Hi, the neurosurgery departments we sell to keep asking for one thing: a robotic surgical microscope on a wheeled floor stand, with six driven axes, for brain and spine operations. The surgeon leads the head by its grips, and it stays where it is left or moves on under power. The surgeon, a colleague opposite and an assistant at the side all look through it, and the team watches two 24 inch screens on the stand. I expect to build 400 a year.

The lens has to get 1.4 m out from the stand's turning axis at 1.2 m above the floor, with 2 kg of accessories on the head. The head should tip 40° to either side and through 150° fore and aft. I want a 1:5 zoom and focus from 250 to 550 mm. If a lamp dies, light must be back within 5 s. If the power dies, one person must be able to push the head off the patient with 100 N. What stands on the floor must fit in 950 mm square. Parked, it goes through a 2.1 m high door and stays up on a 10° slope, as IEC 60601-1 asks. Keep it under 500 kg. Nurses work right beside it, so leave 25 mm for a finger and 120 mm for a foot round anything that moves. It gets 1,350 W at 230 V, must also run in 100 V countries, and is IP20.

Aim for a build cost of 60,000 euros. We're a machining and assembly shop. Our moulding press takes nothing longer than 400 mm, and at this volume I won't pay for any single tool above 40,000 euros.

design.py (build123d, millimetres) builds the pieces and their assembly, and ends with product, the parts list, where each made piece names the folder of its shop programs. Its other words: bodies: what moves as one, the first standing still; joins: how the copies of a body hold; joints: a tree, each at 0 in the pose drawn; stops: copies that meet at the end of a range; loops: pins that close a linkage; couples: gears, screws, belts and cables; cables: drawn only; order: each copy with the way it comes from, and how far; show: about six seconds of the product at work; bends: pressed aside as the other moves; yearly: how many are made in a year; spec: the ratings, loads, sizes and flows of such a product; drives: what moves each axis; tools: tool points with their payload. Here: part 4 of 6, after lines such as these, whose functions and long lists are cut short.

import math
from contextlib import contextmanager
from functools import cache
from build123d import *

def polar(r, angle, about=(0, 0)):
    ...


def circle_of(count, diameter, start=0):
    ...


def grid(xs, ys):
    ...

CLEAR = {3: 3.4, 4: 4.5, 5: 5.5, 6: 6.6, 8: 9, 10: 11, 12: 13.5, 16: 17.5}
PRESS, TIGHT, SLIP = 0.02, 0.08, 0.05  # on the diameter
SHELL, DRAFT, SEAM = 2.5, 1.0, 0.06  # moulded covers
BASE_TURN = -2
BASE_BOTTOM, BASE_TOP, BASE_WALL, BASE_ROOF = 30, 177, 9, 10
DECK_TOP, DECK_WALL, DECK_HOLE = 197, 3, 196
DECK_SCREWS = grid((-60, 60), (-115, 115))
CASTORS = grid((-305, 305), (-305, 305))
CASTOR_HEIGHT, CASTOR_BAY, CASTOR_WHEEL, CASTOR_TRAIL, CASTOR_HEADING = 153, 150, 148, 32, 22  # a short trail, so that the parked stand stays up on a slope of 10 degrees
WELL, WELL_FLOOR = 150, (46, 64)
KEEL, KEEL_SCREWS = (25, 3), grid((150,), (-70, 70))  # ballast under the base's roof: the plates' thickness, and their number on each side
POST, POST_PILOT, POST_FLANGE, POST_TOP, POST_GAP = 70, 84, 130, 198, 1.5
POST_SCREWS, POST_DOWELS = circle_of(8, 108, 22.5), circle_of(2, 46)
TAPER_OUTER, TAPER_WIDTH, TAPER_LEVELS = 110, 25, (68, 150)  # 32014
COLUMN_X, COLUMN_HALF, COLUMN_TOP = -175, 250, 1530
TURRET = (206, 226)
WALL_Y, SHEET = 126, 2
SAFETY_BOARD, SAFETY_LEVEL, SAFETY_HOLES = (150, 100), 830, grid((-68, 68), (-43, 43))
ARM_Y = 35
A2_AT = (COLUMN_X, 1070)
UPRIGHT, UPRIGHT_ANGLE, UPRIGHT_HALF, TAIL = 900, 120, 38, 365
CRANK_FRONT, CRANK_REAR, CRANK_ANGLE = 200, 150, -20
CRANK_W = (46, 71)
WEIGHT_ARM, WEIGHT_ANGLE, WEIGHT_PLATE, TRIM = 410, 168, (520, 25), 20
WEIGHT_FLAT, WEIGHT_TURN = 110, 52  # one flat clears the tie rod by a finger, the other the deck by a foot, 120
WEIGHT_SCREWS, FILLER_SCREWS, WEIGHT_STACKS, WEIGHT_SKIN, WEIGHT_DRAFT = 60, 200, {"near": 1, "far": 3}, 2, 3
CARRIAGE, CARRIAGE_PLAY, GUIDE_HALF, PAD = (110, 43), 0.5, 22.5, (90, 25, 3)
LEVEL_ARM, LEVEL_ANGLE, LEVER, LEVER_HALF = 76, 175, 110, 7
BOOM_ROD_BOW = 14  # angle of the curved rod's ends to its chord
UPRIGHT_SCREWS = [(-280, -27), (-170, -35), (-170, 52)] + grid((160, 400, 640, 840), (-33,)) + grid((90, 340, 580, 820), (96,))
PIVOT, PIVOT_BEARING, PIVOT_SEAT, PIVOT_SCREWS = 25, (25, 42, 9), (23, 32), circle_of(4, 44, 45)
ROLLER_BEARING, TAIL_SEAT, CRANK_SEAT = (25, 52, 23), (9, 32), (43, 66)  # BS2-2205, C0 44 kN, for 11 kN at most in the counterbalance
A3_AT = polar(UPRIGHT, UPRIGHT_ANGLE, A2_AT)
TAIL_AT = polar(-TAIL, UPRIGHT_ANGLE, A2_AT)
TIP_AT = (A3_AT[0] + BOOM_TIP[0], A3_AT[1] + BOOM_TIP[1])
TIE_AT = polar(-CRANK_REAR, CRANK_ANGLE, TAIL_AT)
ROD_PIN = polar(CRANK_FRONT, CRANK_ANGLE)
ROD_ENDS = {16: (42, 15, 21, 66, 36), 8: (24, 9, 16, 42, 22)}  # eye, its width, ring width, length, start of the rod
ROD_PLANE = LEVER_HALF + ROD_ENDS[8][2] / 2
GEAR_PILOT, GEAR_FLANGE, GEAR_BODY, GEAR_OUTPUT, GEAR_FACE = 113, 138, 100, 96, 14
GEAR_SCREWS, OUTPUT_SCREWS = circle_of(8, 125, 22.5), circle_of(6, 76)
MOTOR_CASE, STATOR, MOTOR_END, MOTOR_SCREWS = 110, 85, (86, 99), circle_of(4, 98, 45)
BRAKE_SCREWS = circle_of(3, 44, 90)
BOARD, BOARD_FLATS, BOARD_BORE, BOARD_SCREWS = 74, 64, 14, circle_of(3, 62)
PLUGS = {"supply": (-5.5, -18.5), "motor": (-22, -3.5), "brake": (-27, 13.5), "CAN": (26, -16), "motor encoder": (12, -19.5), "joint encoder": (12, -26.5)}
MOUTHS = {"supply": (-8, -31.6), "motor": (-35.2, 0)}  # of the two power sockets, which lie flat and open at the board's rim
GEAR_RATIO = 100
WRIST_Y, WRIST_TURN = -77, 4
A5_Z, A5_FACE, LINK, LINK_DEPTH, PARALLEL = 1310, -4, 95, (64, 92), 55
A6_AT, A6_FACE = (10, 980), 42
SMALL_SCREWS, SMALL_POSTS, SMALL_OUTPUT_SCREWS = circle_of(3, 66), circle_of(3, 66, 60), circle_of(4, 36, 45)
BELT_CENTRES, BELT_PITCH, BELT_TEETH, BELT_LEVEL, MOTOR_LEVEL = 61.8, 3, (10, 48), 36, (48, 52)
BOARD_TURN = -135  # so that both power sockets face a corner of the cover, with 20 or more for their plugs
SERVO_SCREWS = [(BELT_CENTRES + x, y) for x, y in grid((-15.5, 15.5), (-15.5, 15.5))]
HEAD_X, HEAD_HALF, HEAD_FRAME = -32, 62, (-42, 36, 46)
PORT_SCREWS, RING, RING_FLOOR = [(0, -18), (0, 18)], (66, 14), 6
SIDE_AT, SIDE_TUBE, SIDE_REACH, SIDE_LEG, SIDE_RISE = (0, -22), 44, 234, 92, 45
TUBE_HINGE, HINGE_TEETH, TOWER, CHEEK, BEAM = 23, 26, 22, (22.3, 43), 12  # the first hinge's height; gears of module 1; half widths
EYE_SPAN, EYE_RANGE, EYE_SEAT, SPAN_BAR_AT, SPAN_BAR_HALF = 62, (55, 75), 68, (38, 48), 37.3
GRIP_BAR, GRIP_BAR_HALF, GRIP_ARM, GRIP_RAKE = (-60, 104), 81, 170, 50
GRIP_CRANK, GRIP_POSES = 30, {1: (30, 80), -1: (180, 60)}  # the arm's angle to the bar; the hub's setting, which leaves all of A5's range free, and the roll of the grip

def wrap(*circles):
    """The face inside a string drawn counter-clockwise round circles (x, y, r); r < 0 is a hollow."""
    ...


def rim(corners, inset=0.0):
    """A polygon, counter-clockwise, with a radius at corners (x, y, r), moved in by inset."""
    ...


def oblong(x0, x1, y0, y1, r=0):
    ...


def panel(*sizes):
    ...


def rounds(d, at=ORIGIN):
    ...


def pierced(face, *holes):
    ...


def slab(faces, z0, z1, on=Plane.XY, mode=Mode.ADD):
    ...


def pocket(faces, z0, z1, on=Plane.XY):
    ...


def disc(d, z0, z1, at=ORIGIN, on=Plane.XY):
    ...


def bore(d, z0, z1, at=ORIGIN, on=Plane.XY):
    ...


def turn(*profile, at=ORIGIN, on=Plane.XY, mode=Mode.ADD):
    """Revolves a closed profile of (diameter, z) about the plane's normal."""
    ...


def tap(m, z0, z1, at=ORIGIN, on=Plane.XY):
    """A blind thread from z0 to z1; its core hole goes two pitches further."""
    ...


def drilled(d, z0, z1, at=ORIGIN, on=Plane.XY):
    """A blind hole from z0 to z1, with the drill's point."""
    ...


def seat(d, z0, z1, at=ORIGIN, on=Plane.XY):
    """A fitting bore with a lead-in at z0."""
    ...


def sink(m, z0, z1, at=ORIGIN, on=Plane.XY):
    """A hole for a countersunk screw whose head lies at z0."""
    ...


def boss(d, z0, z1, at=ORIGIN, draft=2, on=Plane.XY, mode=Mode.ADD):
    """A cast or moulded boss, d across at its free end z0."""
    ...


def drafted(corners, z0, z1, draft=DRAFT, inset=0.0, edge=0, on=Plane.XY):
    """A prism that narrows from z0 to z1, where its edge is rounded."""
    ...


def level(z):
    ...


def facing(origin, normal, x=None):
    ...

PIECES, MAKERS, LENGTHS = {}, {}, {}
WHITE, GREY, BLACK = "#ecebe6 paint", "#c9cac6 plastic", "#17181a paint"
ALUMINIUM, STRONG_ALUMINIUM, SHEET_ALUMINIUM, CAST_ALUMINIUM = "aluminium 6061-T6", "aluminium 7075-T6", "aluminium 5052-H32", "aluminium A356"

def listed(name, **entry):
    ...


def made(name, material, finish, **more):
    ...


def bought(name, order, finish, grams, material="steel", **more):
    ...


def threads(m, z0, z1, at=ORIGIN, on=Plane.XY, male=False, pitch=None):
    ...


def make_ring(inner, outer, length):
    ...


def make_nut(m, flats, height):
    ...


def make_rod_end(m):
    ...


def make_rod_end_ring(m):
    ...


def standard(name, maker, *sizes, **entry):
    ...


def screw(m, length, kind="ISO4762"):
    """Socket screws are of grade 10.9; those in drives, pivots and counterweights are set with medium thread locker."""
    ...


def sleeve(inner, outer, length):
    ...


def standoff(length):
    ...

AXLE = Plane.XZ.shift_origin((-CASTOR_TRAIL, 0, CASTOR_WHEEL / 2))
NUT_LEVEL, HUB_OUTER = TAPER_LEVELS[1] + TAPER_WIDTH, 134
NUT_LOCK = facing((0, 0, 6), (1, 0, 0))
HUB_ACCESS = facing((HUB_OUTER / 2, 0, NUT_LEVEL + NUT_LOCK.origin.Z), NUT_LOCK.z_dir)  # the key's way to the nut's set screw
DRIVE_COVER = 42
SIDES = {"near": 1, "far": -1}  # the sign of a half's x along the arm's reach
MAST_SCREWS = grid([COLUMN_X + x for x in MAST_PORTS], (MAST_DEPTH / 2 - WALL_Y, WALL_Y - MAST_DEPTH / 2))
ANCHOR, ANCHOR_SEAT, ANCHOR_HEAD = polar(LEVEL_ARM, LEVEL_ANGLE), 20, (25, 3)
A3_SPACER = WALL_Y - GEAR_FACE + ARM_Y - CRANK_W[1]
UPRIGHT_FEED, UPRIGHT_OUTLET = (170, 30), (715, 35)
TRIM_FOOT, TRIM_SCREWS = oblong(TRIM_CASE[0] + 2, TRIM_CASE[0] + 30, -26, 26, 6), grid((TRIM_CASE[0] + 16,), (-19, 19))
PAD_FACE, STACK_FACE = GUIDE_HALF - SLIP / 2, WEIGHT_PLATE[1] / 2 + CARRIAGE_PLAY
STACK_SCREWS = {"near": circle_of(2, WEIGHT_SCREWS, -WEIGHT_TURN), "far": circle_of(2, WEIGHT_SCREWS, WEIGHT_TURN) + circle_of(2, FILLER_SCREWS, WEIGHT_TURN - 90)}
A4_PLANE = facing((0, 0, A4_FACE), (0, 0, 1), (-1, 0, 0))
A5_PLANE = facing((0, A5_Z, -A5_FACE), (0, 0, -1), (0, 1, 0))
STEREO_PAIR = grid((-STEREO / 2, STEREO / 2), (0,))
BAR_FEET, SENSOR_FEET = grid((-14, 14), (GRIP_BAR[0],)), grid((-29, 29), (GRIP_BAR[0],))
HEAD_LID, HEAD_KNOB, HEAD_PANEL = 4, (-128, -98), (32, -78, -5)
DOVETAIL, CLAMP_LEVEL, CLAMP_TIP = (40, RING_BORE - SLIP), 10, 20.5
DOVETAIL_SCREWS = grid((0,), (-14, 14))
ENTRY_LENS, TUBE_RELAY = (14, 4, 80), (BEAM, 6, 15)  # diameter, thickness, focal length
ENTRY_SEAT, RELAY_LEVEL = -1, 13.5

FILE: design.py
@bought("Cone screw", "set screw M4x10 with cone point, ISO 4027, set with thread locker", "steel", 0.7, threads=threads(4, 2, 10.4, male=True))
def make_cone_screw():
    with BuildPart() as part:
        turn((0, 0.4), (0.8, 0.4), (4, 2), (4, 10.4), (0, 10.4))
        pocket(rim(circle_of(6, 2.3)), 8, 10.4)
    return part.part


@made("Tube dovetail", "stainless steel 303", "steel")
def make_tube_dovetail():
    neck, wide = DOVETAIL
    start = CLAMP_LEVEL - RING[1] + CLAMP_TIP - neck / 2
    with BuildPart() as part:
        turn((0, 0), (neck, 0), (neck, start), (wide, start - (wide - neck) / 2), (wide, -7.5), (0, -7.5))
        bore(BEAM, -7.5, 0, STEREO_PAIR)
        bore(ENTRY_LENS[0], -7.5, ENTRY_SEAT, STEREO_PAIR)
        sink(4, -7.5, 0, DOVETAIL_SCREWS)
    return part.part


# The tube bends at two hinges, which a pair of gears turns by half of the tilt each. The light runs outward along the first, up through
# the link's prism and inward along the second, so it keeps its way at every tilt, and the two turns of the image cancel
HINGE_PITCH, HINGE_BORE, HINGE_HUB, SHOULDER_DROP = HINGE_TEETH, 18, 12.5, 0.5
LINK_BOLTS = grid((14, -14), (HINGE_PITCH / 2,))
HINGE_SWING = round(math.degrees(math.acos((2 - SHOULDER_DROP) / math.hypot(*LINK_BOLTS[0])) - math.atan2(*LINK_BOLTS[0])), 2)  # until a bolt meets the shoulders
HINGE = Plane.YZ.shift_origin((0, 0, TUBE_HINGE))
BASE_CAP = facing((0, 21, 15), (0, 1, 0))
GEAR_WIDTH, GEAR_SPIGOT, TRUNNION, HINGE_WASHER = 3, 4.5, 4, 0.5


def hinge_tower(s, length):
    """Seen along the hinge: its hub, and shoulders that run on for length to the side s."""
    return rounds(2 * HINGE_HUB)[0] + panel(-21, 21, *sorted((s * SHOULDER_DROP, s * length)))


@cache
def tube_base_casting():
    with BuildPart() as part:
        turn((0, 0), (62, 0), (62, 4), (60, 6), (0, 6))
        slab(hinge_tower(-1, TUBE_HINGE), -TOWER, TOWER, HINGE)
        bore(HINGE_BORE - 1.5, -TOWER, TOWER, on=HINGE)
    return part.part


@made("Tube base", CAST_ALUMINIUM, WHITE)
def make_tube_base():
    with BuildPart() as part:
        add(tube_base_casting())
        bore(HINGE_BORE, -TOWER, TOWER, on=HINGE)
        bore(BEAM, 0, TUBE_HINGE, STEREO_PAIR)
        tap(4, 0, 7, DOVETAIL_SCREWS)
        drilled(6, 0, -5, on=BASE_CAP)
    return part.part


@bought("Tube cap", "rubber button plug for a 6 mm hole", "black rubber", 0.5, "rubber")
def make_tube_cap():
    with BuildPart() as part:
        turn((0, -4), (5.6, -4), (6.4, -3), (6.4, 0), (11, 0), (11, 1.5), (8, 3), (0, 3))
    return part.part


def gear_face(teeth, backlash):
    """Involute teeth of module 1 and 20 degrees, the first on +x."""
    pitch, base = teeth / 2, teeth / 2 * math.cos(math.radians(20))
    involute = lambda r: math.sqrt((r / base) ** 2 - 1) - math.acos(base / r)
    half = lambda r: math.degrees((math.pi / 2 - backlash) / teeth + involute(pitch) - involute(max(r, base)))
    radii, edges, step = (pitch - 1.25, base, pitch, pitch + 1.1), [], 360 / teeth
    for k in range(teeth):
        rising, falling = ([polar(r, k * step + s * half(r)) for r in radii] for s in (-1, 1))
        edges += [Edge.make_line(*flank[:2]) for flank in (rising, falling)] + [Edge.make_three_point_arc(*flank[1:]) for flank in (rising, falling)]
        edges += [Edge.make_line(rising[-1], falling[-1]), Edge.make_line(falling[0], polar(radii[0], (k + 1) * step - half(radii[0])))]
    return Face(Wire(edges))


HINGE_BACKLASH = 0.05


def hinge_gear_blank():
    end, tight, run, tip = GEAR_WIDTH + TRUNNION, HINGE_BORE + 0.04, HINGE_BORE - SLIP, HINGE_TEETH + 2
    with BuildPart() as part:
        turn((0, -GEAR_SPIGOT), (tight - 0.6, -GEAR_SPIGOT), (tight, 0.3 - GEAR_SPIGOT), (tight, 0), (tip, 0), (tip, GEAR_WIDTH), (run, GEAR_WIDTH), (run, end - 0.3), (run - 0.6, end), (0, end))
        bore(BEAM + 1, -GEAR_SPIGOT, end)
    return part.part


@made("Hinge gear", "brass C360", "brass")
def make_hinge_gear():
    with BuildPart() as part:
        add(hinge_gear_blank())
        slab(gear_face(HINGE_TEETH, HINGE_BACKLASH), -GEAR_SPIGOT, GEAR_WIDTH + TRUNNION, mode=Mode.INTERSECT)
    return part.part


@bought("Hinge washer", "cork rubber friction washer 18.1 x 23 x 0.6", "black rubber", 0.1, "rubber")
def make_hinge_washer():
    return make_ring(18.1, 23, HINGE_WASHER + 0.1)


HINGE_AXES = grid((0,), (0, HINGE_PITCH))
GEAR_RECESS = TOWER + GEAR_WIDTH + HINGE_WASHER
PRISM_LEVELS, BOLT_SEAT = (GEAR_RECESS + TRUNNION, GEAR_RECESS + TRUNNION + 11.5), 36.5


def link_prism_face(more):
    return panel(-BEAM / 2 - more, BEAM / 2 + more, -BEAM / 2 - more, HINGE_PITCH + BEAM / 2 + more, 3.2)


@made("Tube link", ALUMINIUM, WHITE)
def make_tube_link():
    """One of two cheeks; each takes the head of one bolt and the thread of the other."""
    z0, z1 = CHEEK
    with BuildPart() as part:
        slab(wrap((*HINGE_AXES[0], 16.5), (*LINK_BOLTS[0], 6.5), (*HINGE_AXES[1], 16.5), (*LINK_BOLTS[1], 6.5)), z0, z1)
        chamfer(level(z1), 2)
        bore(HINGE_TEETH + 3, z0, GEAR_RECESS, HINGE_AXES)
        bore(HINGE_BORE, z0, PRISM_LEVELS[0], HINGE_AXES)
        pocket(link_prism_face(0.2), z0, PRISM_LEVELS[1])
        bore(CLEAR[4], z0, z1, LINK_BOLTS[:1])
        bore(8.5, BOLT_SEAT, z1, LINK_BOLTS[:1])
        tap(4, z0, z0 + 13, LINK_BOLTS[1:])
    return part.part


@bought("Tube prisms", "double-reflecting link prism, 12 mm aperture, 26 mm offset", "clear", 10, "glass")
def make_tube_prisms():
    with BuildPart() as part:
        slab(link_prism_face(0.1), *PRISM_LEVELS)
    return part.part


HINGE_SPRING = 0.45


@bought("Hinge spring", "disc spring 8 x 4.2 x 0.4, free height 0.6, pressed to 0.45 with 210 N", "blackened steel", 0.1, "spring steel")
def make_hinge_spring():
    return make_ring(4.2, 8, HINGE_SPRING)


# Eye distance: both barrels slide on the body's deck, where the light is still parallel, so the focus stays
DECK, DECK_PRISM, WEB = (17.5, 34), 14, 3.5
SPAN_BAR, SPAN_ROD = Plane.YZ.shift_origin((0, *SPAN_BAR_AT)), Plane.YZ.shift_origin((0, -19, 46))
SPAN_LEAD, SPAN_LUG, SPAN_NUT, SPAN_JOURNAL = 2, 17.5, (10, 12), (12, 10)
SPAN_SCREW = facing(SPAN_BAR.origin, (0, 1, 0))


def span_lug(more):
    return rounds(17 + 2 * more)[0] + panel(-20, 0, -3.5 - more, 3.5 + more)


@cache
def tube_body_casting():
    low, high = DECK
    with BuildPart() as part:
        slab(hinge_tower(1, low), -TOWER, TOWER, Plane.YZ)
        slab(panel(-46, 46, -24, 21, 19), low, high)
        slab(rim([(-24, high), (21, high), (SPAN_BAR_AT[0], SPAN_BAR_AT[1] - 12), (SPAN_BAR_AT[0], SPAN_BAR_AT[1] + 12), (-24, SPAN_BAR_AT[1] + 12, 6)]), -WEB, WEB, Plane.YZ)
        disc(26, -SPAN_BAR_HALF, SPAN_BAR_HALF, on=SPAN_BAR)
        bore(HINGE_BORE - 1.5, -TOWER, TOWER, on=Plane.YZ)
        bore(SPAN_JOURNAL[0] - 1.5, -SPAN_JOURNAL[1], SPAN_JOURNAL[1], on=SPAN_BAR)
        for s in (-1, 1):
            pocket(panel(-DECK_PRISM / 2 - 0.3, DECK_PRISM / 2 + 0.3, high - DECK_PRISM - 0.2, high), s * WEB, s * 50, Plane.YZ)
            pocket(span_lug(0.6), s * SPAN_JOURNAL[1], s * SPAN_BAR_HALF, SPAN_BAR)
    return part.part


@made("Tube body", CAST_ALUMINIUM, WHITE)
def make_tube_body():
    with BuildPart() as part:
        add(tube_body_casting())
        bore(HINGE_BORE, -TOWER, TOWER, on=Plane.YZ)
        bore(BEAM, 0, DECK[1], STEREO_PAIR)
        bore(SPAN_JOURNAL[0] + SLIP, -SPAN_JOURNAL[1], SPAN_JOURNAL[1], on=SPAN_BAR)
        bore(5, -WEB, WEB, on=SPAN_ROD)
        bore(4, 0, 13, on=SPAN_SCREW)
    return part.part


@bought("Deck prism", "90 degree prism, 14 mm, with blackened back", "clear", 6, "glass")
def make_deck_prism():
    with BuildPart() as part:
        slab(panel(-DECK_PRISM / 2, DECK_PRISM / 2, -DECK_PRISM / 2, DECK_PRISM / 2), 0, DECK_PRISM)
    return part.part


BARREL_FOOT, CELL_LEVEL = DECK[1] + 0.2, 37


@cache
def barrel_casting(s):
    """The barrel on the side s; its lug reaches into the span bar."""
    with BuildPart() as part:
        turn((0, BARREL_FOOT), (41, BARREL_FOOT), (47, 39), (47, 54), (45, 55), (45, EYE_SEAT - 1), (43, EYE_SEAT), (0, EYE_SEAT))
        slab(span_lug(0) + panel(-28, -15, -3.5, 3.5), 0, -s * SPAN_LUG, SPAN_BAR)
        slab(panel(-5, 8, -6, 7.5), -17, 17, SPAN_ROD)
        bore(22, CELL_LEVEL + 1, EYE_SEAT)
    return part.part


def eye_barrel(s):
    with BuildPart() as part:
        add(barrel_casting(s))
        seat(30, EYE_SEAT, EYE_SEAT - 12.5)
        bore(24, EYE_SEAT, CELL_LEVEL)
        bore(DECK_PRISM - 0.5, BARREL_FOOT, CELL_LEVEL)
        bore(SPAN_NUT[0], 0, -s * SPAN_LUG, on=SPAN_BAR)
        bore(5 + SLIP, -30, 30, on=SPAN_ROD)
    return part.part


@made("Left eye barrel", CAST_ALUMINIUM, WHITE)
def make_left_eye_barrel():
    return eye_barrel(-1)


@made("Right eye barrel", CAST_ALUMINIUM, WHITE)
def make_right_eye_barrel():
    return eye_barrel(1)


@bought("Tube lens", "coated achromatic lens f 32, 24 mm", "clear", 10, "glass")
def make_tube_lens():
    return make_ring(0, 24 - SLIP, 10)


SPINDLE = f"right- and left-hand lead screw 6 x {SPAN_LEAD} with centre journal, knurled ends and two nuts"


@bought("Span screw", SPINDLE, "steel", 35, "stainless steel")
def make_span_screw():
    (journal, long), knob = SPAN_JOURNAL, SPAN_BAR_HALF + 0.2
    half = [(9, 2.1), (journal, 2.1), (journal, long - 0.1), (5.9, long - 0.1), (5.9, knob), (6 + PRESS, knob), (6 + PRESS, knob + 15), (0, knob + 15)]
    with BuildPart() as part:
        turn(*[(d, -z) for d, z in half[::-1]], *half)
    return part.part


@bought("Span nut", SPINDLE, "brass", 5, "brass")
def make_span_nut():
    return make_ring(6.1, SPAN_NUT[0] + PRESS, SPAN_NUT[1])


@made("Knob", ALUMINIUM, "black anodised")
def make_knob():
    with BuildPart() as part:
        turn((14, 0), (22, 0), (24, 2), (24, 20), (20, 24), (0, 24), (0, 17), (6, 17), (6, 4), (14, 4))
    return part.part


DIOPTRE_THREAD, EYEPIECE_FLANGE = (36, 1.5), 3


@made("Eyepiece", ALUMINIUM, "black anodised", threads=threads(DIOPTRE_THREAD[0], 6, 15.5, male=True, pitch=DIOPTRE_THREAD[1]))
def make_eyepiece():
    d, top = DIOPTRE_THREAD[0], EYEPIECE_FLANGE
    with BuildPart() as part:
        turn((26, -12), (29, -12), (30 + TIGHT, -11.5), (30 + TIGHT, 0), (46, 0), (46, top), (d - 2.5, top), (d - 2.5, 6), (d, 6), (d, 14.5), (d - 2, 15.5), (26, 15.5))
    return part.part


@made("Dioptre ring", ALUMINIUM, "black anodised", threads=threads(DIOPTRE_THREAD[0], 0, 13, pitch=DIOPTRE_THREAD[1]))
def make_dioptre_ring():
    d, pitch = DIOPTRE_THREAD
    with BuildPart() as part:
        turn((d, 0), (45, 0), (46, 0.5), (46, 12), (43, 14), (40, 14), (40, 31), (38, 32), (33, 32), (28, 29.5), (28, 19), (26, 19), (26, 16), (d - pitch, 16), (d - pitch, 13), (d, 13))
    return part.part


# Assistant's tube: two relay lenses, a swivel, a prism that turns the image, and one that splits the pupil for both eyes
ELBOW_STUB, SIDE_SPIGOT, SIDE_BORE, SIDE_GROOVE = 34, (25, 18), 18, (22, 6, 12)
SIDE_LENGTH = SIDE_REACH + HEAD_FRAME[0] - HEAD_LID - ELBOW_STUB
SIDE_SEAMS, SIDE_SEAM, ELBOW_SEAM = (SIDE_LENGTH - 30, SIDE_LENGTH - 14), (SIDE_TUBE + 0.6, 2), 42  # between the tube's rings: places; floor and width; on the elbow's leg
SWIVEL_SWING, SWIVEL_PIN = (-150, 30), 18.5  # it undoes all of A6's tilt


def swivel_slot():
    """The elbow's pin ends the swivel's swing in it."""
    start, end = SWIVEL_SWING
    past = math.degrees(0.2 / SWIVEL_PIN)
    return Face(Wire(Edge.make_three_point_arc(*[polar(SWIVEL_PIN, a) for a in (start + past, (start + end) / 2, end - past)])).offset_2d(2.2))


@made("Side tube", ALUMINIUM, WHITE)
def make_side_tube():
    length, spigot, end, (groove, z0, z1) = SIDE_LENGTH, SIDE_SPIGOT[0] - SLIP, SIDE_LENGTH + SIDE_SPIGOT[1], SIDE_GROOVE
    with BuildPart() as part:
        turn((SIDE_BORE, 0), (SIDE_TUBE, 0), (SIDE_TUBE, 60), (SIDE_TUBE + 2, 61), (SIDE_TUBE + 2, length), (spigot, length), (spigot, length + z0), (groove, length + z0), (groove, length + z1),
             (spigot, length + z1), (spigot, end - 0.5), (spigot - 1, end), (SIDE_BORE, end))
        for z in SIDE_SEAMS:
            pocket(pierced(*rounds(SIDE_TUBE + 4), *rounds(SIDE_SEAM[0])), z, z + SIDE_SEAM[1])
        tap(4, 0, 9.5, [(y, x) for x, y in PORT_SCREWS])
        pocket(swivel_slot(), length - 3, length)
    return part.part


ELBOW_INLET = facing((0, *polar(ELBOW_STUB, SIDE_RISE - 90)), (0, *polar(1, SIDE_RISE - 90)), (1, 0, 0))
ELBOW_CLAMP = facing(ELBOW_INLET.origin - ELBOW_INLET.z_dir * sum(SIDE_GROOVE[1:]) / 2, (-1, 0, 0))
ROTATOR, ROTATOR_LEVELS, LEVER_LEVEL, LEVER_SLOT, SPLITTER = 28, (38, 74), SIDE_LEG - 34, 7.5, (38, 14)
RING_LEAD_IN = (29.6, 15)  # its mouth, wider than the rotator's O-ring, and its angle
ROTATOR_SWING = round(math.degrees(math.acos(2 * LEVER_SLOT / ROTATOR) - math.asin(3 / ROTATOR)), 2)  # the image turns twice as far


def elbow_core():
    """The O-ring passes the splitter's pocket free, and a cone under it leads the ring into the rotator's seat; the cone's edges are polished round, and the ring is greased."""
    (mouth, angle), top = RING_LEAD_IN, SIDE_LEG - SPLITTER[1] - 1
    with BuildPart() as part:
        turn((0, 0), (26, 0), (26, top - (mouth - 26) / 2 / math.tan(math.radians(angle))), (mouth, top), (mouth, SIDE_LEG + 40), (0, SIDE_LEG + 40))
        add(Solid.make_sphere(13, angle2=0))
        slab(panel(-SPLITTER[0] / 2 - 0.3, SPLITTER[0] / 2 + 0.3, -SPLITTER[1] / 2 - 0.3, SPLITTER[1] / 2 + 0.3, 2), SIDE_LEG - SPLITTER[1] - 0.5, SIDE_LEG + 40)
    return part.part


@cache
def elbow_casting():
    with BuildPart() as part:
        Sphere(25)
        disc(SIDE_TUBE + 2, 0, SIDE_LEG)
        disc(SIDE_TUBE + 2, -ELBOW_STUB, 0, on=ELBOW_INLET)
        turn((SIDE_TUBE + 0.6, ELBOW_SEAM), (SIDE_TUBE + 3, ELBOW_SEAM - 1.5), (SIDE_TUBE + 3, ELBOW_SEAM + 1.5), mode=Mode.SUBTRACT)
        add(elbow_core(), mode=Mode.SUBTRACT)
        pocket(panel(-30, 30, LEVER_SLOT, 30), LEVER_LEVEL - 2, LEVER_LEVEL + 2)
    return part.part


@made("Side elbow", CAST_ALUMINIUM, WHITE)
def make_side_elbow():
    with BuildPart() as part:
        add(elbow_casting())
        drilled(SIDE_SPIGOT[0], 0, -SIDE_SPIGOT[1] - 1, on=ELBOW_INLET)
        bore(SIDE_BORE, 0, -ELBOW_STUB, on=ELBOW_INLET)
        drilled(4, 0, -7.5, [(SWIVEL_PIN, 0)], ELBOW_INLET)
        bore(5, 0, 25, on=ELBOW_CLAMP)
        bore(ROTATOR, ROTATOR_LEVELS[0], SIDE_LEG)
        tap(4, SIDE_LEG, SIDE_LEG - 10, PORT_SCREWS)
    return part.part


@bought("Clamp screw", "knurled clamp screw M5x16 with brass tip", "black plastic", 10, threads=threads(5, 1.5, 16, male=True))
def make_clamp_screw():
    with BuildPart() as part:
        turn((0, 0), (3.8, 0), (3.8, 1.5), (5, 1.5), (5, 16), (19, 16), (20, 17), (20, 23), (18, 24), (0, 24))
    return part.part


@bought("Image rotator", "Pechan image-rotating prism in a 28 mm cell with ring groove and pin hole", "clear", 45, "glass")
def make_image_rotator():
    (z0, z1), d = ROTATOR_LEVELS, ROTATOR - SLIP
    with BuildPart() as part:
        turn((0, z0), (d, z0), (d, z1 - 6.4), (25, z1 - 6.4), (25, z1 - 3.6), (d, z1 - 3.6), (d, z1), (0, z1))
        bore(3, -9, -15, [(0, LEVER_LEVEL)], Plane.XZ)
    return part.part


@listed("Rotator ring", bought="ORING 25x2")
def make_rotator_ring():
    with BuildPart() as part:
        Torus(13.5, 1)
    return part.part


@bought("Pupil splitter", "pupil-splitting prism pair, 22 mm stereo base", "clear", 18, "glass")
def make_pupil_splitter():
    with BuildPart() as part:
        slab(panel(-SPLITTER[0] / 2, SPLITTER[0] / 2, -SPLITTER[1] / 2, SPLITTER[1] / 2, 2), 0, SPLITTER[1])
    return part.part


@made("Side lever", ALUMINIUM, "black anodised")
def make_side_lever():
    with BuildPart() as part:
        slab(pierced(wrap((0, 0, 29.5), (0, -66, 4)), *rounds(SIDE_TUBE + 2.6)), -4, 4)
        bore(3, -20, -30, on=Plane.XZ)
    return part.part


# Grips

# Each grip's hub stands in the bar with a spigot, which takes the bending, and with three pins, which take the torque; the collar only keeps it in.
# The pins are unevenly spaced, and reach as deep as the collar's thread, so that the hub can be fastened at one setting only
BAR_THREAD, BAR_RELIEF, BAR_FLAT, BAR_BORE = (30, 1.5, 14), (27.5, 3), 23, 12
GRIP_KNEE, GRIP_SPIGOT, GRIP_FLANGE, GRIP_NOSE = 9, (14, 20), (27.5, 5), 23  # from the bar's end to where the arm's axis leaves; diameters and lengths
INDEX_ANGLES, INDEX_DEPTH, GRIP_SHAFT = (0, 120, 210), (4, 12), (-5, 42)  # the pins' depths are those in hub and bar
INDEX_PINS = [polar(10.5, a) for a in INDEX_ANGLES]
GRIP_AXIS = Plane(Pos(0, 0, GRIP_KNEE) * Rot(0, GRIP_CRANK, 0))
STEM, GRIP_STEM, STEM_SEAT, STEM_START, STEM_PIN, GRIP_SCREWS = 12, 67, 22, 8, 25, (3, 16)


@made("Grip bar", ALUMINIUM, WHITE, threads=[t for s in (-1, 1) for t in threads(BAR_THREAD[0], s * (GRIP_BAR_HALF - BAR_THREAD[2]), s * GRIP_BAR_HALF, male=True, pitch=BAR_THREAD[1])])
def make_grip_bar():
    end, (d, _, long), (relief, wide), (spigot, deep) = GRIP_BAR_HALF, BAR_THREAD, BAR_RELIEF, GRIP_SPIGOT
    half = [(BAR_BORE, end - deep - 1), (spigot, end - deep - 1), (spigot, end - 0.5), (spigot + 1, end), (d - 2, end), (d, end - 1), (d, end - long),
            (relief, end - long), (relief, end - long - wide), (d, end - long - wide)]
    with BuildPart() as part:
        turn(*[(size, -z) for size, z in half], *half[::-1])
        for size, z0, z1 in ((CLEAR[5], -d, d), (11, -11, -d)):
            bore(size, z0, z1, [(0, x) for x, _ in BAR_FEET], Plane.XZ)
        pocket(panel(-d, d, -BAR_FLAT, BAR_FLAT), 11, d, Plane.XZ)
        bore(8, 0, d, on=Plane.XZ)
        for s in (-1, 1):
            holes = [polar(10.5, GRIP_POSES[s][0] + a) for a in INDEX_ANGLES]
            drilled(3.1, s * end, s * (end - INDEX_DEPTH[1] - 1), [(s * x, y) for x, y in holes])
    return part.part


COLLAR, FLUTES = (42, -12, 17), (8, circle_of(10, 47), 0)  # diameter and ends; the flutes' diameter, places and foot


@made("Grip collar", ALUMINIUM, "black anodised", threads=threads(BAR_THREAD[0], COLLAR[1], 2, pitch=BAR_THREAD[1]))
def make_grip_collar():
    (d, low, high), (thread, pitch, _), lip, (flute, places, foot) = COLLAR, BAR_THREAD, GRIP_FLANGE[1], FLUTES
    with BuildPart() as part:
        turn((thread, low), (d - 4, low), (d, low + 2), (d, high - 3), (d - 6, high), (GRIP_NOSE + 0.5, high), (GRIP_NOSE + 0.5, lip), (thread - pitch, lip), (thread - pitch, 2), (thread, 2))
        bore(flute, foot, high, places)
    return part.part


@made("Grip hub", "stainless steel 303", "steel")
def make_grip_hub():
    (spigot, deep), (flange, thick) = GRIP_SPIGOT, GRIP_FLANGE
    shoulder = GRIP_KNEE + 5
    tip = shoulder + (GRIP_NOSE - 1) / 2 * math.tan(math.radians(GRIP_CRANK))  # a cone, square to the shaft
    with BuildPart() as part:
        turn((0, -deep), (spigot - 1, -deep), (spigot - SLIP, 0.5 - deep), (spigot - SLIP, 0), (flange, 0), (flange, thick), (GRIP_NOSE, thick), (GRIP_NOSE, shoulder), (1, tip), (0, tip))
        drilled(10, 15, GRIP_SHAFT[0], on=GRIP_AXIS)
        drilled(6, -deep, thick)
        bore(3, 0, INDEX_DEPTH[0], INDEX_PINS)
    return part.part


@bought("Grip shaft", f"hollow shaft 10 x 4, {GRIP_SHAFT[1] - GRIP_SHAFT[0]} long, hardened stainless, ground to p6", "steel", 24, "stainless steel")
def make_grip_shaft():
    start, end = GRIP_SHAFT
    with BuildPart() as part:
        turn((4, start), (9, start), (10 + PRESS, start + 0.5), (10 + PRESS, end - 0.5), (9, end), (4, end))
    return part.part


def spindle(stations, inset=0.0):
    """A loft along z through ellipses: (z, half width, half depth, y of the centre)."""
    return Solid.make_loft([Wire([Edge.make_ellipse(b - inset, a - inset, facing((0, y, z), (0, 0, 1), (0, 1, 0)))]) for z, a, b, y in stations])


@cache
def grip_arm_casting():
    """z runs out from the hub; the grip's stem leaves along -y."""
    with BuildPart() as part:
        add(spindle([(26, 8, 9, 0), (42, 13, 15, -1), (70, 11, 13, 0), (110, 10, 11, 1), (GRIP_ARM - 12, 12, 14, 0), (GRIP_ARM + 12, 10, 12, 0)]))
        slab(rim([(8, 56), (14, 66), (21, 110, 20), (24, GRIP_ARM + 14, 2), (18, GRIP_ARM + 14, 2), (15, 110), (8, 100)]), -7, 7, Plane.YZ)
        disc(19, 0, 24, [(0, GRIP_ARM)], Plane.XZ)
    return part.part


@made("Grip arm", CAST_ALUMINIUM, BLACK)
def make_grip_arm():
    with BuildPart() as part:
        add(grip_arm_casting())
        bore(10.1, 26, GRIP_ARM + 12)
        drilled(STEM + SLIP, 24, -STEM_START, [(0, GRIP_ARM)], Plane.XZ)
        bore(3, -12, 12, [(STEM_START - STEM_PIN, GRIP_ARM)], Plane.YZ)
    return part.part


@bought("Blanking plug", "rubber blanking plug for a 10 mm hole", "black rubber", 1, "rubber")
def make_blanking_plug():
    with BuildPart() as part:
        turn((0, -6), (9.4, -6), (10.6, -4.5), (10.6, 0), (13, 0), (12, 1.2), (0, 1.2))
    return part.part


@made("Grip stem", "stainless steel 420", "steel")
def make_grip_stem():
    """Pinned in the arm; each half of the grip is screwed to it twice."""
    with BuildPart() as part:
        add(make_ring(STEM - 5, STEM, GRIP_STEM))
        bore(5, -STEM, STEM, [(0, STEM_START)], Plane.XZ)
        bore(3, -STEM, STEM, [(0, STEM_PIN)], Plane.YZ)
        bore(4, -STEM, STEM, [(0, GRIP_STEM - STEM_SEAT + z) for z in GRIP_SCREWS], Plane.XZ)
    return part.part


GRIP_LENGTH, GRIP_BUTTONS = 148, grid((0,), (38, 52, 66, 80))
GRIP_SOCKET = facing((0, -8, 10), (0, *polar(1, 90 - GRIP_RAKE)), (1, 0, 0))
GRIP_STATIONS = [(-1, 9, 11, 0), (8, 15, 17, 1), (35, 17, 21, 3), (70, 16, 20, 4), (105, 15, 18, 0), (135, 14, 16, -7), (GRIP_LENGTH + 1, 8, 10, -11)]
FINGER_HOLLOWS = [(-24, 52), (-24, 76), (-26, 100), (-30, 123)]


def grip_body(s, wall):
    """The half to the side s. z runs down the grip; its keys face +y and its finger hollows -y."""
    with BuildPart() as part:
        add(spindle(GRIP_STATIONS, wall))
        add(drafted(oblong(-50, 50, 0, GRIP_LENGTH), s * SEAM, s * 30, 2, wall, on=Plane.YZ), mode=Mode.INTERSECT)
        for at in FINGER_HOLLOWS:
            boss(26 + 2 * wall, 0, s * 30, [at], on=Plane.YZ, mode=Mode.SUBTRACT)
    return part.part


GRIP_BOSSES, GRIP_SCREW_SEAT = [tuple(GRIP_SOCKET.from_local_coords((0, 0, z)))[1:] for z in GRIP_SCREWS], 9.5


@cache
def grip_room(s):
    """Two bosses cross the room and saddle the stem."""
    with BuildPart() as part:
        add(grip_body(s, SHELL))
        boss(11.5, 0, s * 20, GRIP_BOSSES, 1, Plane.YZ, Mode.SUBTRACT)
        disc(STEM + SLIP, -14, STEM_SEAT + 1, on=GRIP_SOCKET)
        disc(8, -12, -28, GRIP_BUTTONS, Plane.XZ)
    return part.part


def grip_half(s):
    with BuildPart() as part:
        add(grip_body(s, 0))
        add(grip_room(s), mode=Mode.SUBTRACT)
        boss(4.3, 0, s * GRIP_SCREW_SEAT, GRIP_BOSSES, 1, Plane.YZ, Mode.SUBTRACT)
        boss(7.5, s * GRIP_SCREW_SEAT, s * 20, GRIP_BOSSES, 1, Plane.YZ, Mode.SUBTRACT)
    return part.part


@made("Right grip half", "ABS", "black plastic")
def make_right_grip_half():
    return grip_half(1)


@made("Left grip half", "ABS", "black plastic")
def make_left_grip_half():
    return grip_half(-1)


@bought("Grip key", "sealed push button 8 mm, 24 V 0.1 A", "#d98a1c plastic", 2, "PA6")
def make_grip_key():
    with BuildPart() as part:
        turn((0, 0), (8 - SLIP, 0), (8 - SLIP, 12), (6, 14), (0, 14))
    return part.part


@bought("Grip joystick", "sealed four-way miniature joystick 8 mm, 24 V 0.1 A", "black plastic", 4, "PA6")
def make_grip_joystick():
    with BuildPart() as part:
        turn((0, 0), (8 - SLIP, 0), (8 - SLIP, 13), (4, 15), (4, 19), (9, 20), (9, 22), (7, 23), (0, 23))
    return part.part


# Assembly, in the order in which the robot is built

PLACES, BODIES, JOINS, STEPS = {}, {"base": []}, [], [[]]
FLIP = Rot(180, 0, 0)


def toward(place, way):
    return tuple(round(v, 5) for v in (Location((0, 0, 0), place.orientation) * Pos(way)).position)


def spot(place, *at):
    return tuple((place * Pos(*at)).position)


def copy_of(piece, place, body, join=None):
    PLACES.setdefault(piece, []).append(place)
    name = f"{piece}-{len(PLACES[piece])}"
    BODIES.setdefault(body, []).append(name)
    if join:
        JOINS.append([name, *join])
    return name


def step(names, place, way):
    """way: where it comes from, in place's axes, as a direction or as the whole move; a list of moves is its path out from there."""
    if isinstance(way, str):
        how = {"in_place": way}
    elif isinstance(way, list):
        how = {"path": [toward(place, move) for move in way]}
    else:
        way, usual = Vector(way), LENGTHS.get(names[0].rpartition("-")[0], 140) + 10
        how = {"from": toward(place, way.normalized()), "travel": round(way.length) if way.length > 2 else usual}
    STEPS[-1].append({"put": names, **(how if STEPS[-1] else {})})
    return names


UP, DOWN = (0, 0, 1), (0, 0, -1)


def put(piece, place, body, way=UP, join=None):
    return step([copy_of(piece, place, body, join)], place, way)[0]


def put_unit(place, *parts, way=UP):
    """The parts of one bought unit: (piece, body) or (piece, body, join)."""
    return step([copy_of(piece, place, *more) for piece, *more in parts], place, way)


def put_all(piece, place, at, z, body, flip=False, join=None, way=UP):
    places = [place * Pos(*p, z) * (FLIP if flip else Location()) for p in at]
    return step([copy_of(piece, p, body, join) for p in places], places[0], way)


@contextmanager
def bench(place, way=UP):
    """What is put inside is built aside, and then goes in as one."""
    STEPS.append([])
    yield
    steps = STEPS.pop()
    name = f"group {sum(map(len, PLACES.values()))} {len(steps)}"
    step(["@" + name], place, way)
    STEPS[-1].insert(-1, {"group": name, "steps": steps})


def put_bearing(name, size, place, housing, shaft, way=UP):
    """housing and shaft: (body, copy that it is pressed into or on)."""
    # Seats are k5 and K7, and shoulders and sleeves locate each pair both ways; both are drawn at the nominal size
    inner, outer, wide = size
    split = inner + (outer - inner) / 3
    kind = {"6905": "ball", "BS2-2205": "spherical roller"}.get(name)
    order = f"sealed {kind} bearing {name}-2RS, {inner}x{outer}x{wide}" if kind else f"BEARING {name}"
    rings = [standard(f"Bearing {name} {ring}", make_ring, a, b, wide, bought=order, finish="steel") for ring, a, b in (("outer", split + 0.1, outer), ("inner", inner, split))]
    return put_unit(place, *[(ring, body, (copy, "press")) for ring, (body, copy) in zip(rings, (housing, shaft))], way=way)


def coming(piece):
    return f"{piece}-{len(PLACES.get(piece, [])) + 1}"


def washer(m, outer, thickness):
    return standard(f"Washer {m}x{outer}", make_ring, m + 0.4, outer, thickness, bought=f"steel washer {m + 0.4} x {outer} x {thickness}", finish="steel")


def nut(m):
    return standard(f"Nut M{m}", make_nut, m, *{4: (7, 3.2), 5: (8, 4.7), 6: (10, 3.2), 8: (13, 4), 16: (24, 8)}[m], bought=f"{'ISO4032' if m <= 5 else 'ISO4035'} M{m}")


JOINTS, LOOPS, COUPLES, DRIVES, STOPS, BENDS, CABLES = [], [], [], [], [], [], []


def via(body, place, *points):
    return [(body, Vector(spot(place, *point))) for point in points]


def cable(d, route, finish="black rubber"):
    """A cable that runs smoothly through the points of its route."""
    points = [point for _, point in route]
    runs = [b - a for a, b in zip(points, points[1:])]
    ways = [runs[0], *(a / a.length ** 2 + b / b.length ** 2 for a, b in zip(runs, runs[1:])), runs[-1]]
    CABLES.append({"d": d, "finish": finish, "through": [[body, [round(v, 1) for v in point], [round(v, 3) for v in way.normalized()]] for (body, point), way in zip(route, ways)]})

def hinge(name, on, moves, place, span=None, way=UP, **more):
    JOINTS.append({"name": name, "type": "hinge", "on": on, "moves": moves, "at": spot(place, 0, 0, 0), "axis": toward(place, way), **({"range": span} if span else {}), **more})


def loop(first, second, place):
    LOOPS.append({"between": [first, second], "at": spot(place, 0, 0, 0), "axis": toward(place, UP)})


def large_drive(axis, place, fixed, output, turned=0, brake="Slip brake"):
    rotor = f"{axis} rotor"
    parts = [("Large gear housing", place, fixed), ("Large gear output", place * Rot(0, 0, turned), output)]
    _, gear = step([copy_of(*part) for part in parts], place, UP)
    put("Encoder rod", place, output)
    shaft = coming("Rotor shaft")
    with bench(place):  # the two bearings face each other between the lips of housing and end plate, and so hold the rotor both ways
        case = put("Motor housing", place, fixed)
        put_bearing("6003", (17, 35, 10), place * Pos(0, 0, 51), (fixed, case), (rotor, shaft))
        stator = put("Stator", place, fixed, join=(case, "glue"))
        with bench(place):
            put("Rotor shaft", place, rotor)
            magnets = put("Rotor magnets", place * Pos(0, 0, 65), rotor, join=(shaft, "glue"))
        with bench(place):  # pressed on while the shaft's bare front end stands on the anvil
            plate = put("Motor end plate", place, fixed)
            put_bearing("6003", (17, 35, 10), place * Pos(0, 0, 87), (fixed, plate), (rotor, shaft), DOWN)
        put_all(screw(4, 16), place, MOTOR_SCREWS, MOTOR_END[1] - 5, fixed)
        wave = put("Wave generator", place, rotor, DOWN, (shaft, "press"))
    put_unit(place, (f"{brake} body", fixed), (f"{brake} disc", rotor, (shaft, "press")))
    put_unit(place * Pos(0, 0, 111), ("Motor encoder", fixed), ("Motor encoder ring", rotor, (shaft, "glue")))
    put_unit(place * Pos(0, 0, 116), ("Joint encoder", fixed), ("Joint encoder disc", output))
    put(nut(4), place * Pos(0, 0, 120), output)
    put_all(screw(3, 28), place, BRAKE_SCREWS, 121, fixed)
    put_all(standoff(26), place, BOARD_SCREWS, MOTOR_END[1], fixed)
    put("Drive board", place * Pos(0, 0, MOTOR_END[1] + 26), fixed)
    put_all(standoff(11.9), place, BOARD_SCREWS, MOTOR_END[1] + 27.6, fixed)
    put("Drive cover", place * Pos(0, 0, MOTOR_END[1]), fixed)
    put_all(screw(3, 8, "ISO7380"), place, BOARD_SCREWS, MOTOR_END[1] + DRIVE_COVER, fixed)
    cable(3, via(fixed, place, (-36, 0, 83), (-36, 0, 100), (-46, 0, 118), (-44, 0, 127), (*MOUTHS["motor"], 129)))
    cable(3, via(fixed, place, (40, 0, 106), (36, -20, 107), (12, -42, 112), (-6, -46, 121), (-8, -40, 128), (*MOUTHS["supply"], 129)))
    leads = {"CAN": (2, -30, (40, 0, 106), (41, -12, 111)), "brake": (1.5, 153, (*polar(26, 153), 105)),
             "motor encoder": (1.5, -56, (*polar(26, -45), 113.5)), "joint encoder": (1.5, -68, (*polar(26, -80), 118.5))}
    for plug, (d, angle, *start) in leads.items():
        cable(d, via(fixed, place, *start, (*polar(42, angle), 121), (*polar(40, angle), 131), (*PLUGS[plug], 129)))
    hinge(rotor, fixed, rotor, place)
    COUPLES.append({"follows": rotor, "drive": axis, "ratio": -GEAR_RATIO, "between": [wave, gear], "unit": True})
    DRIVES.append({"joint": axis, "by": [stator, magnets], "rated": 70, "peak": 220, "speed": 30, "brake": True})


def wrist_board(place):
    return place * Pos(0, 0, MOTOR_LEVEL[1] + 8) * Rot(0, 0, BOARD_TURN)


def wrist_drive(axis, place, fixed, output, turned=0):
    pulley_body, rotor = f"{axis} input", f"{axis} rotor"
    parts = [("Small gear housing", place, fixed), ("Small gear output", place * Rot(0, 0, turned), output), ("Small gear input", place, pulley_body)]
    _, gear, wave = step([copy_of(*part) for part in parts], place, UP)
    put_all(screw(3, 16), place, SMALL_SCREWS, 18, fixed)
    wheel = put("Gear pulley", place, pulley_body, join=(wave, "press"))
    put_all(sleeve(3, 6, 30), place, SMALL_POSTS, 18, fixed)
    motor = place * Pos(BELT_CENTRES, 0)
    with bench(place):
        put("Servo plate", place, fixed)
        case, shaft = step([copy_of("Servo case", place, fixed), copy_of("Servo rotor", motor, rotor)], place, UP)
        put_all(screw(3, 10), place, SERVO_SCREWS, MOTOR_LEVEL[0], fixed, True)
        pinion = put("Motor pulley", motor, rotor, DOWN, (shaft, "glue"))
    put_all(screw(3, 50), place, SMALL_POSTS, MOTOR_LEVEL[1], fixed)
    belt = put("Belt", place, fixed, "wound")
    board = wrist_board(place)
    put_all(standoff(8), board, BOARD_SCREWS, -8, fixed)
    put("Drive board", board, fixed)
    put_all(screw(3, 6), board, BOARD_SCREWS, 1.6, fixed)
    cable(3, via(fixed, board, (*MOUTHS["motor"], 4), (-43, 3, 5)) + via(fixed, place, (43, 31, 70), (52, 28, 76), (56, 20, 78)))
    for plug, run in {"brake": [(35, 6, 76), (38, 4, 94), (42.5, 2, 104)], "motor encoder": [(-8, 12, 70), (12, 4, 70), (29, 0, 70.5), (37, -1, 84), (42.5, -2, 120)]}.items():
        cable(1.5, via(fixed, board, (*PLUGS[plug], 4), (*PLUGS[plug], 9)) + via(fixed, place, *run))
    cable(2, via(fixed, board, (*PLUGS["CAN"], 4), (23, -20, 11), (8, -34, 12), (-8, -41, 7)))
    hinge(pulley_body, fixed, pulley_body, place)
    hinge(rotor, fixed, rotor, motor)
    COUPLES.append({"follows": pulley_body, "drive": axis, "ratio": -GEAR_RATIO, "between": [wave, gear], "unit": True})
    COUPLES.append({"follows": rotor, "drive": pulley_body, "between": [pinion, wheel], "belt": belt})
    DRIVES.append({"joint": axis, "by": [case, shaft], "rated": 10, "peak": 36, "speed": 35, "brake": True})


def wrist_hub(piece, drive, frame, fixed, output, edge=46, lined=True, turned=0):
    place = drive * Rot(0, 0, turned)
    with bench(place, DOWN):
        hub = put(piece, place, output)
        put("Encoder ring", place * Pos(0, 0, -3.5), output, join=(hub, "glue"))
        if lined:
            put("Cable liner", place * Pos(0, 0, -14), output, join=(hub, "glue"))
    put("Read head", place * Rot(0, 0, 90), fixed, (1, 0, 0), (frame, "glue"))
    cable(1.5, via(fixed, place, (0, 39, -2), (0, edge, -1), (0, edge + 1, 11), (0, 42, 40), (-3, 39, 62), (-14, 24, 72))
          + via(fixed, wrist_board(drive), (*PLUGS["joint encoder"], 9), (*PLUGS["joint encoder"], 4)))


def push_rod_unit(piece, m, ends, body, pins, way=UP):
    """A rod with its two ends; ends: their places, with x toward the rod; pins: the bodies of their inner rings."""
    order = f"roller bearing rod end BRTM {m}, male M{m}" if m > 8 else f"ball bearing rod end BRM {m}, male M{m}"
    reach, start = ROD_ENDS[m][3:]
    eye = standard(f"Rod end {m}", make_rod_end, m, bought=order, finish="steel", threads=threads(m, start - m / 2 - 1, reach, on=Plane.YZ, male=True))
    ring = standard(f"Rod end {m} ring", make_rod_end_ring, m, bought=order, finish="steel")
    with bench(ends[0], way):
        put(piece, ends[0] * Rot(0, 0, -BOOM_ROD_BOW * (piece == "Boom rod")), body)
        for end, pin in zip(ends, pins):
            with bench(end, (-1, 0, 0)):
                put_unit(end, (eye, body), (ring, pin))
                put(nut(m), end * Pos(start, 0) * Rot(0, -90, 0), body, DOWN)


def arm(at, angle=0, w=0):
    return Pos(at[0], ARM_Y - w, at[1]) * Rot(90, 0, 0) * Rot(0, 0, angle)


def shifted(at, by):
    return (at[0] + by[0], at[1] + by[1])


def rod_ends(p, q, w, bow=0):
    angle = math.degrees(math.atan2(q[1] - p[1], q[0] - p[0]))
    return arm(p, angle + bow, w), arm(q, angle + 180 - bow, w)


WORLD, BASE = Location(), Rot(0, 0, BASE_TURN)
HALVES = {side: Pos(COLUMN_X, 0) * Rot(0, 0, 90 - 90 * s) * Pos(0, -WALL_Y) * Rot(90, 0, 0) for side, s in SIDES.items()}
SAFETY_PLACE = HALVES["far"] * Pos(0, SAFETY_LEVEL, SHEET + 10)
A1_DRIVE = Pos(0, 0, TURRET[1] - GEAR_FACE) * Rot(0, 0, 90)
A2_DRIVE = arm(A2_AT, 0, ARM_Y - WALL_Y + GEAR_FACE) * FLIP
A3_DRIVE = arm(A2_AT, 0, ARM_Y + WALL_Y - GEAR_FACE)
UPRIGHT_PLACE, CRANK_PLACE, BOOM_PLACE = arm(A2_AT, UPRIGHT_ANGLE), arm(A2_AT, CRANK_ANGLE), arm(A3_AT)
LINK_PLACE = arm(TAIL_AT, WEIGHT_ANGLE)
SWIVEL = Pos(TIP_AT[0], WRIST_Y)
WRIST = SWIVEL * Rot(0, 0, WRIST_TURN)
BEHIND = WRIST * Rot(90, 0, 0)
YOKE_PLACE = BEHIND * Pos(LINK, A5_Z)
A4_DRIVE, A5_DRIVE = SWIVEL * A4_PLANE.location, BEHIND * A5_PLANE.location
A6_DRIVE = WRIST * facing((A6_FACE, *A6_AT), (1, 0, 0), (0, -1, 0)).location
HEAD = WRIST * Pos(HEAD_X, *A6_AT)


def build_base():
    put("Base", BASE, "base")
    for angle in (0, 180):
        side, roof = BASE * Rot(0, 0, angle), BASE_TOP - BASE_ROOF
        for k in range(1, KEEL[1] + 1):
            put("Ballast plate", side * Pos(0, 0, roof - k * KEEL[0]), "base", DOWN)
        put_all(screw(10, 90), side, KEEL_SCREWS, roof - KEEL[0] * KEEL[1], "base", True)
    for k, at in enumerate(CASTORS, 1):
        stem = BASE * Pos(*at) * Rot(0, 0, CASTOR_HEADING - BASE_TURN)
        axle = stem * AXLE.location
        parts = [copy_of("Castor stem", stem, "base"), copy_of("Castor body", stem, f"castor {k}"), copy_of("Castor wheels", stem, f"wheel {k}")]
        step(parts + [copy_of("Castor tyre", axle * side, f"wheel {k}") for side in (Location(), FLIP)], stem, DOWN)
        hinge(f"castor {k}", "base", f"castor {k}", stem)
        hinge(f"wheel {k}", f"castor {k}", f"wheel {k}", axle)
    post = put("King post", BASE, "base", DOWN)
    put_all(screw(10, 30), BASE, POST_SCREWS, WELL_FLOOR[0] - 14, "base", True)
    lower, upper = Pos(0, 0, TAPER_LEVELS[0]), Pos(0, 0, NUT_LEVEL) * FLIP
    put_unit(lower, ("Taper cone", "base", (post, "press")), ("Taper cup", "column", ("Turret hub-1", "press")))
    put("Turret hub", WORLD, "column")
    put_unit(upper, ("Taper cone", "base", (post, "press")), ("Taper cup", "column", ("Turret hub-1", "press")), way=DOWN)
    put("Locknut", Pos(0, 0, NUT_LEVEL), "base")
    put(screw(6, 10, "ISO4026"), Pos(0, 0, NUT_LEVEL) * NUT_LOCK.location * Pos(0, 0, POST / 2 + 10), "base", (0, 0, 40))
    put("Blanking plug", HUB_ACCESS.location, "column", (0, 0, 7), ("Turret hub-1", "press"))
    put_all(sleeve(5, 10, DECK_TOP - DECK_WALL - BASE_TOP), BASE, DECK_SCREWS, BASE_TOP, "base")
    for angle in (0, 180):
        put("Deck", BASE * Rot(0, 0, angle), "base")
    put_all(screw(5, 30, "ISO7380"), BASE, DECK_SCREWS, DECK_TOP + 0.1, "base")
    hinge("A1 slew", "base", "column", Pos(0, 0, TURRET[0]), [-180, 180])


def put_mast(side):
    return put("Mast", HALVES[side] * Pos(0, TURRET[1]) * Rot(-90, 0, 0), "column", UP)


def build_upright():
    """Layer by layer, from the far mast toward the viewer."""
    put_all(screw(6, 30), A2_DRIVE, GEAR_SCREWS, 34, "column")
    put("Main shaft", A2_DRIVE, "upright", DOWN)
    tail, top = arm(TAIL_AT), arm(A3_AT)
    with bench(UPRIGHT_PLACE):
        far = put("Far upright half", UPRIGHT_PLACE, "upright")
        put_bearing("BS2-2205", ROLLER_BEARING, tail * Pos(0, 0, -TAIL_SEAT[1]), ("upright", far), ("weight link", "Pivot shaft-1"))
        pin = put("Boom pin", top, "upright")
    with bench(top):
        bell = put("Bell crank", top, "bell crank")
        for z, way in ((0, UP), (-7, DOWN)):
            put_bearing("6805", (25, 37, 7), top * Pos(0, 0, z), ("bell crank", bell), ("upright", pin), way)
    anchor, eye = arm(shifted(A2_AT, ANCHOR)), arm(shifted(A3_AT, ANCHOR))
    push_rod_unit("Level rod", 8, rod_ends(shifted(A2_AT, ANCHOR), shifted(A3_AT, ANCHOR), ROD_PLANE), "level rod", ("column", "bell crank"))
    put(screw(8, 30, "ISO7380"), anchor * Pos(0, 0, 2 * ROD_PLANE - LEVER_HALF), "column")
    put(screw(8, 30, "ISO7380"), eye * Pos(0, 0, 2 * ROD_PLANE - LEVER_HALF), "bell crank")
    put(sleeve(25, 30, 2 * TAIL_SEAT[0]), tail * Pos(0, 0, -TAIL_SEAT[0]), "weight link")
    put(sleeve(25, 29, 1), top * Pos(0, 0, LEVER_HALF), "upright")
    with bench(UPRIGHT_PLACE):
        near = put("Near upright half", UPRIGHT_PLACE, "upright")
        put_bearing("BS2-2205", ROLLER_BEARING, tail * Pos(0, 0, TAIL_SEAT[0]), ("upright", near), ("weight link", "Pivot shaft-1"), DOWN)
    put("Conduit end", UPRIGHT_PLACE * Pos(*UPRIGHT_OUTLET, UPRIGHT_HALF), "upright", join=(near, "glue"))
    put_all(screw(8, 120), UPRIGHT_PLACE, OUTPUT_SCREWS, UPRIGHT_HALF - 8, "upright")
    put_all(screw(6, 40), UPRIGHT_PLACE, UPRIGHT_SCREWS, 29, "upright")
    hinge("A2 upright", "column", "upright", arm(A2_AT), [-3, 77], DOWN)
    hinge("level rod", "column", "level rod", anchor * Pos(0, 0, ROD_PLANE))
    hinge("bell crank", "upright", "bell crank", top)
    loop("level rod", "bell crank", eye * Pos(0, 0, ROD_PLANE))


def end_screw(place, body):
    put(washer(6, 30, 2), place * Pos(0, 0, -PIVOT_SEAT[1]) * FLIP, body)
    put(screw(6, 14, "ISO7380"), place * Pos(0, 0, -PIVOT_SEAT[1] - 2) * FLIP, body)


def build_balance():
    """Until the head is on, and whenever it is off for service, the shop's two 12 mm pins lock upright and crank to the masts."""
    z0, z1 = CRANK_W
    middle = LINK_PLACE * Pos(0, 0, (z0 + z1) / 2)
    weights = middle * Pos(WEIGHT_ARM, 0)
    put(sleeve(25, 30, z0 - PIVOT_SEAT[1]), LINK_PLACE * Pos(0, 0, PIVOT_SEAT[1]), "weight link")
    with bench(LINK_PLACE):
        link = put("Weight link", LINK_PLACE, "weight link")
        put("Pivot shaft", LINK_PLACE, "weight link")
        put_all(screw(6, 18), LINK_PLACE, PIVOT_SCREWS, z1 + 8, "weight link")
        with bench(middle):
            carriage = put("Weight carriage", weights, "weights")
            for side in (Location(), FLIP):
                put("Slide pad", weights * side * Pos(0, PAD[2] - PAD_FACE) * Rot(90, 0, 0), "weights")
            case, ram = put_unit(middle, ("Trim actuator", "weight link"), ("Trim ram", "weights"))
        put_all(screw(4, 12, "ISO10642"), LINK_PLACE, TRIM_SCREWS, z1, "weight link")
        put("Weight filler", weights * Pos(0, 0, -STACK_FACE), "weights", (1, 0, 0))
        for side, count in WEIGHT_STACKS.items():
            face = weights * Rot(0, 0, WEIGHT_TURN) * (Location() if side == "near" else FLIP) * Pos(0, 0, STACK_FACE)
            for k in range(count):
                plate = put("Weight plate", face * Pos(0, 0, k * WEIGHT_PLATE[1]), "weights")
            put_all(screw(10, 35 if side == "near" else 90, "ISO10642"), face, STACK_SCREWS[side], count * WEIGHT_PLATE[1], "weights")
            put(f"{side.title()} weight cover", face, "weights", join=(plate, "glue"))
    end_screw(LINK_PLACE, "weight link")
    hinge("weight link", "upright", "weight link", LINK_PLACE)
    JOINTS.append({"name": "trim", "type": "slide", "on": "weight link", "moves": "weights", "at": spot(weights, 0, 0, 0), "axis": toward(weights, (1, 0, 0)), "range": [-TRIM, TRIM]})
    DRIVES.append({"joint": "trim", "by": [case, ram], "rated": 1200, "peak": 1500, "speed": 4, "brake": True})
    STOPS.extend({"joint": "trim", "at": end, "between": [carriage, link]} for end in (-TRIM, TRIM))


def build_crank():
    z0, z1 = CRANK_W
    front, rear, tie = shifted(A2_AT, ROD_PIN), polar(-CRANK_REAR, CRANK_ANGLE, A2_AT), TIE_AT
    half = ROD_ENDS[16][2] / 2
    with bench(A3_DRIVE):
        put_mast("near")
        with bench(A3_DRIVE):
            large_drive("A3 boom", A3_DRIVE, "column", "crank", CRANK_ANGLE)
        put_all(screw(6, 30), A3_DRIVE, GEAR_SCREWS, 34, "column")
        put("Crank spacer", A3_DRIVE * Rot(0, 0, CRANK_ANGLE), "crank", DOWN)
        crank = put("Crank", CRANK_PLACE, "crank", DOWN)
        put_all(screw(8, 110), A3_DRIVE * Rot(0, 0, CRANK_ANGLE), OUTPUT_SCREWS, -A3_SPACER - (z1 - z0) + 5, "crank", True)
        put_bearing("BS2-2205", ROLLER_BEARING, arm(A2_AT, 0, CRANK_SEAT[0]), ("crank", crank), ("upright", "Main shaft-1"), DOWN)
        put(sleeve(16, 28, z0 - half), arm(front, 0, half), "crank", DOWN)
    put_all(screw(8, 30), WORLD, [p for p in MAST_SCREWS if p[1] < 0], TURRET[0] + 8.5, "column", True)
    push_rod_unit("Drive rod", 16, rod_ends(front, shifted(A3_AT, ROD_PIN), 0), "drive rod", ("crank", "boom"), (0, -1, 0))
    put(screw(16, 80), arm(front, 0, -half) * FLIP, "crank")
    push_rod_unit("Tie rod", 16, rod_ends(rear, tie, z1 + 4 + half), "tie rod", ("crank", "weight link"), (-TAIL - 60, 0, 0))
    for at, body in ((rear, "crank"), (tie, "weight link")):
        put(sleeve(16, 24, 4), arm(at, 0, z1), body, (10, 40, 0))
        put(screw(16, 45), arm(at, 0, z1 + 4 + 2 * half), body)
    # The controller keeps A3 less A2 between -85 and +3, where the arm's links clear each other; each range is listed alone
    hinge("A3 boom", "column", "crank", arm(A2_AT, 0, z0), [-50, 35], DOWN)
    hinge("drive rod", "crank", "drive rod", arm(front))
    hinge("tie rod", "crank", "tie rod", arm(rear, 0, z1 + 4 + half))
    loop("tie rod", "weight link", arm(tie, 0, z1 + 4 + half))
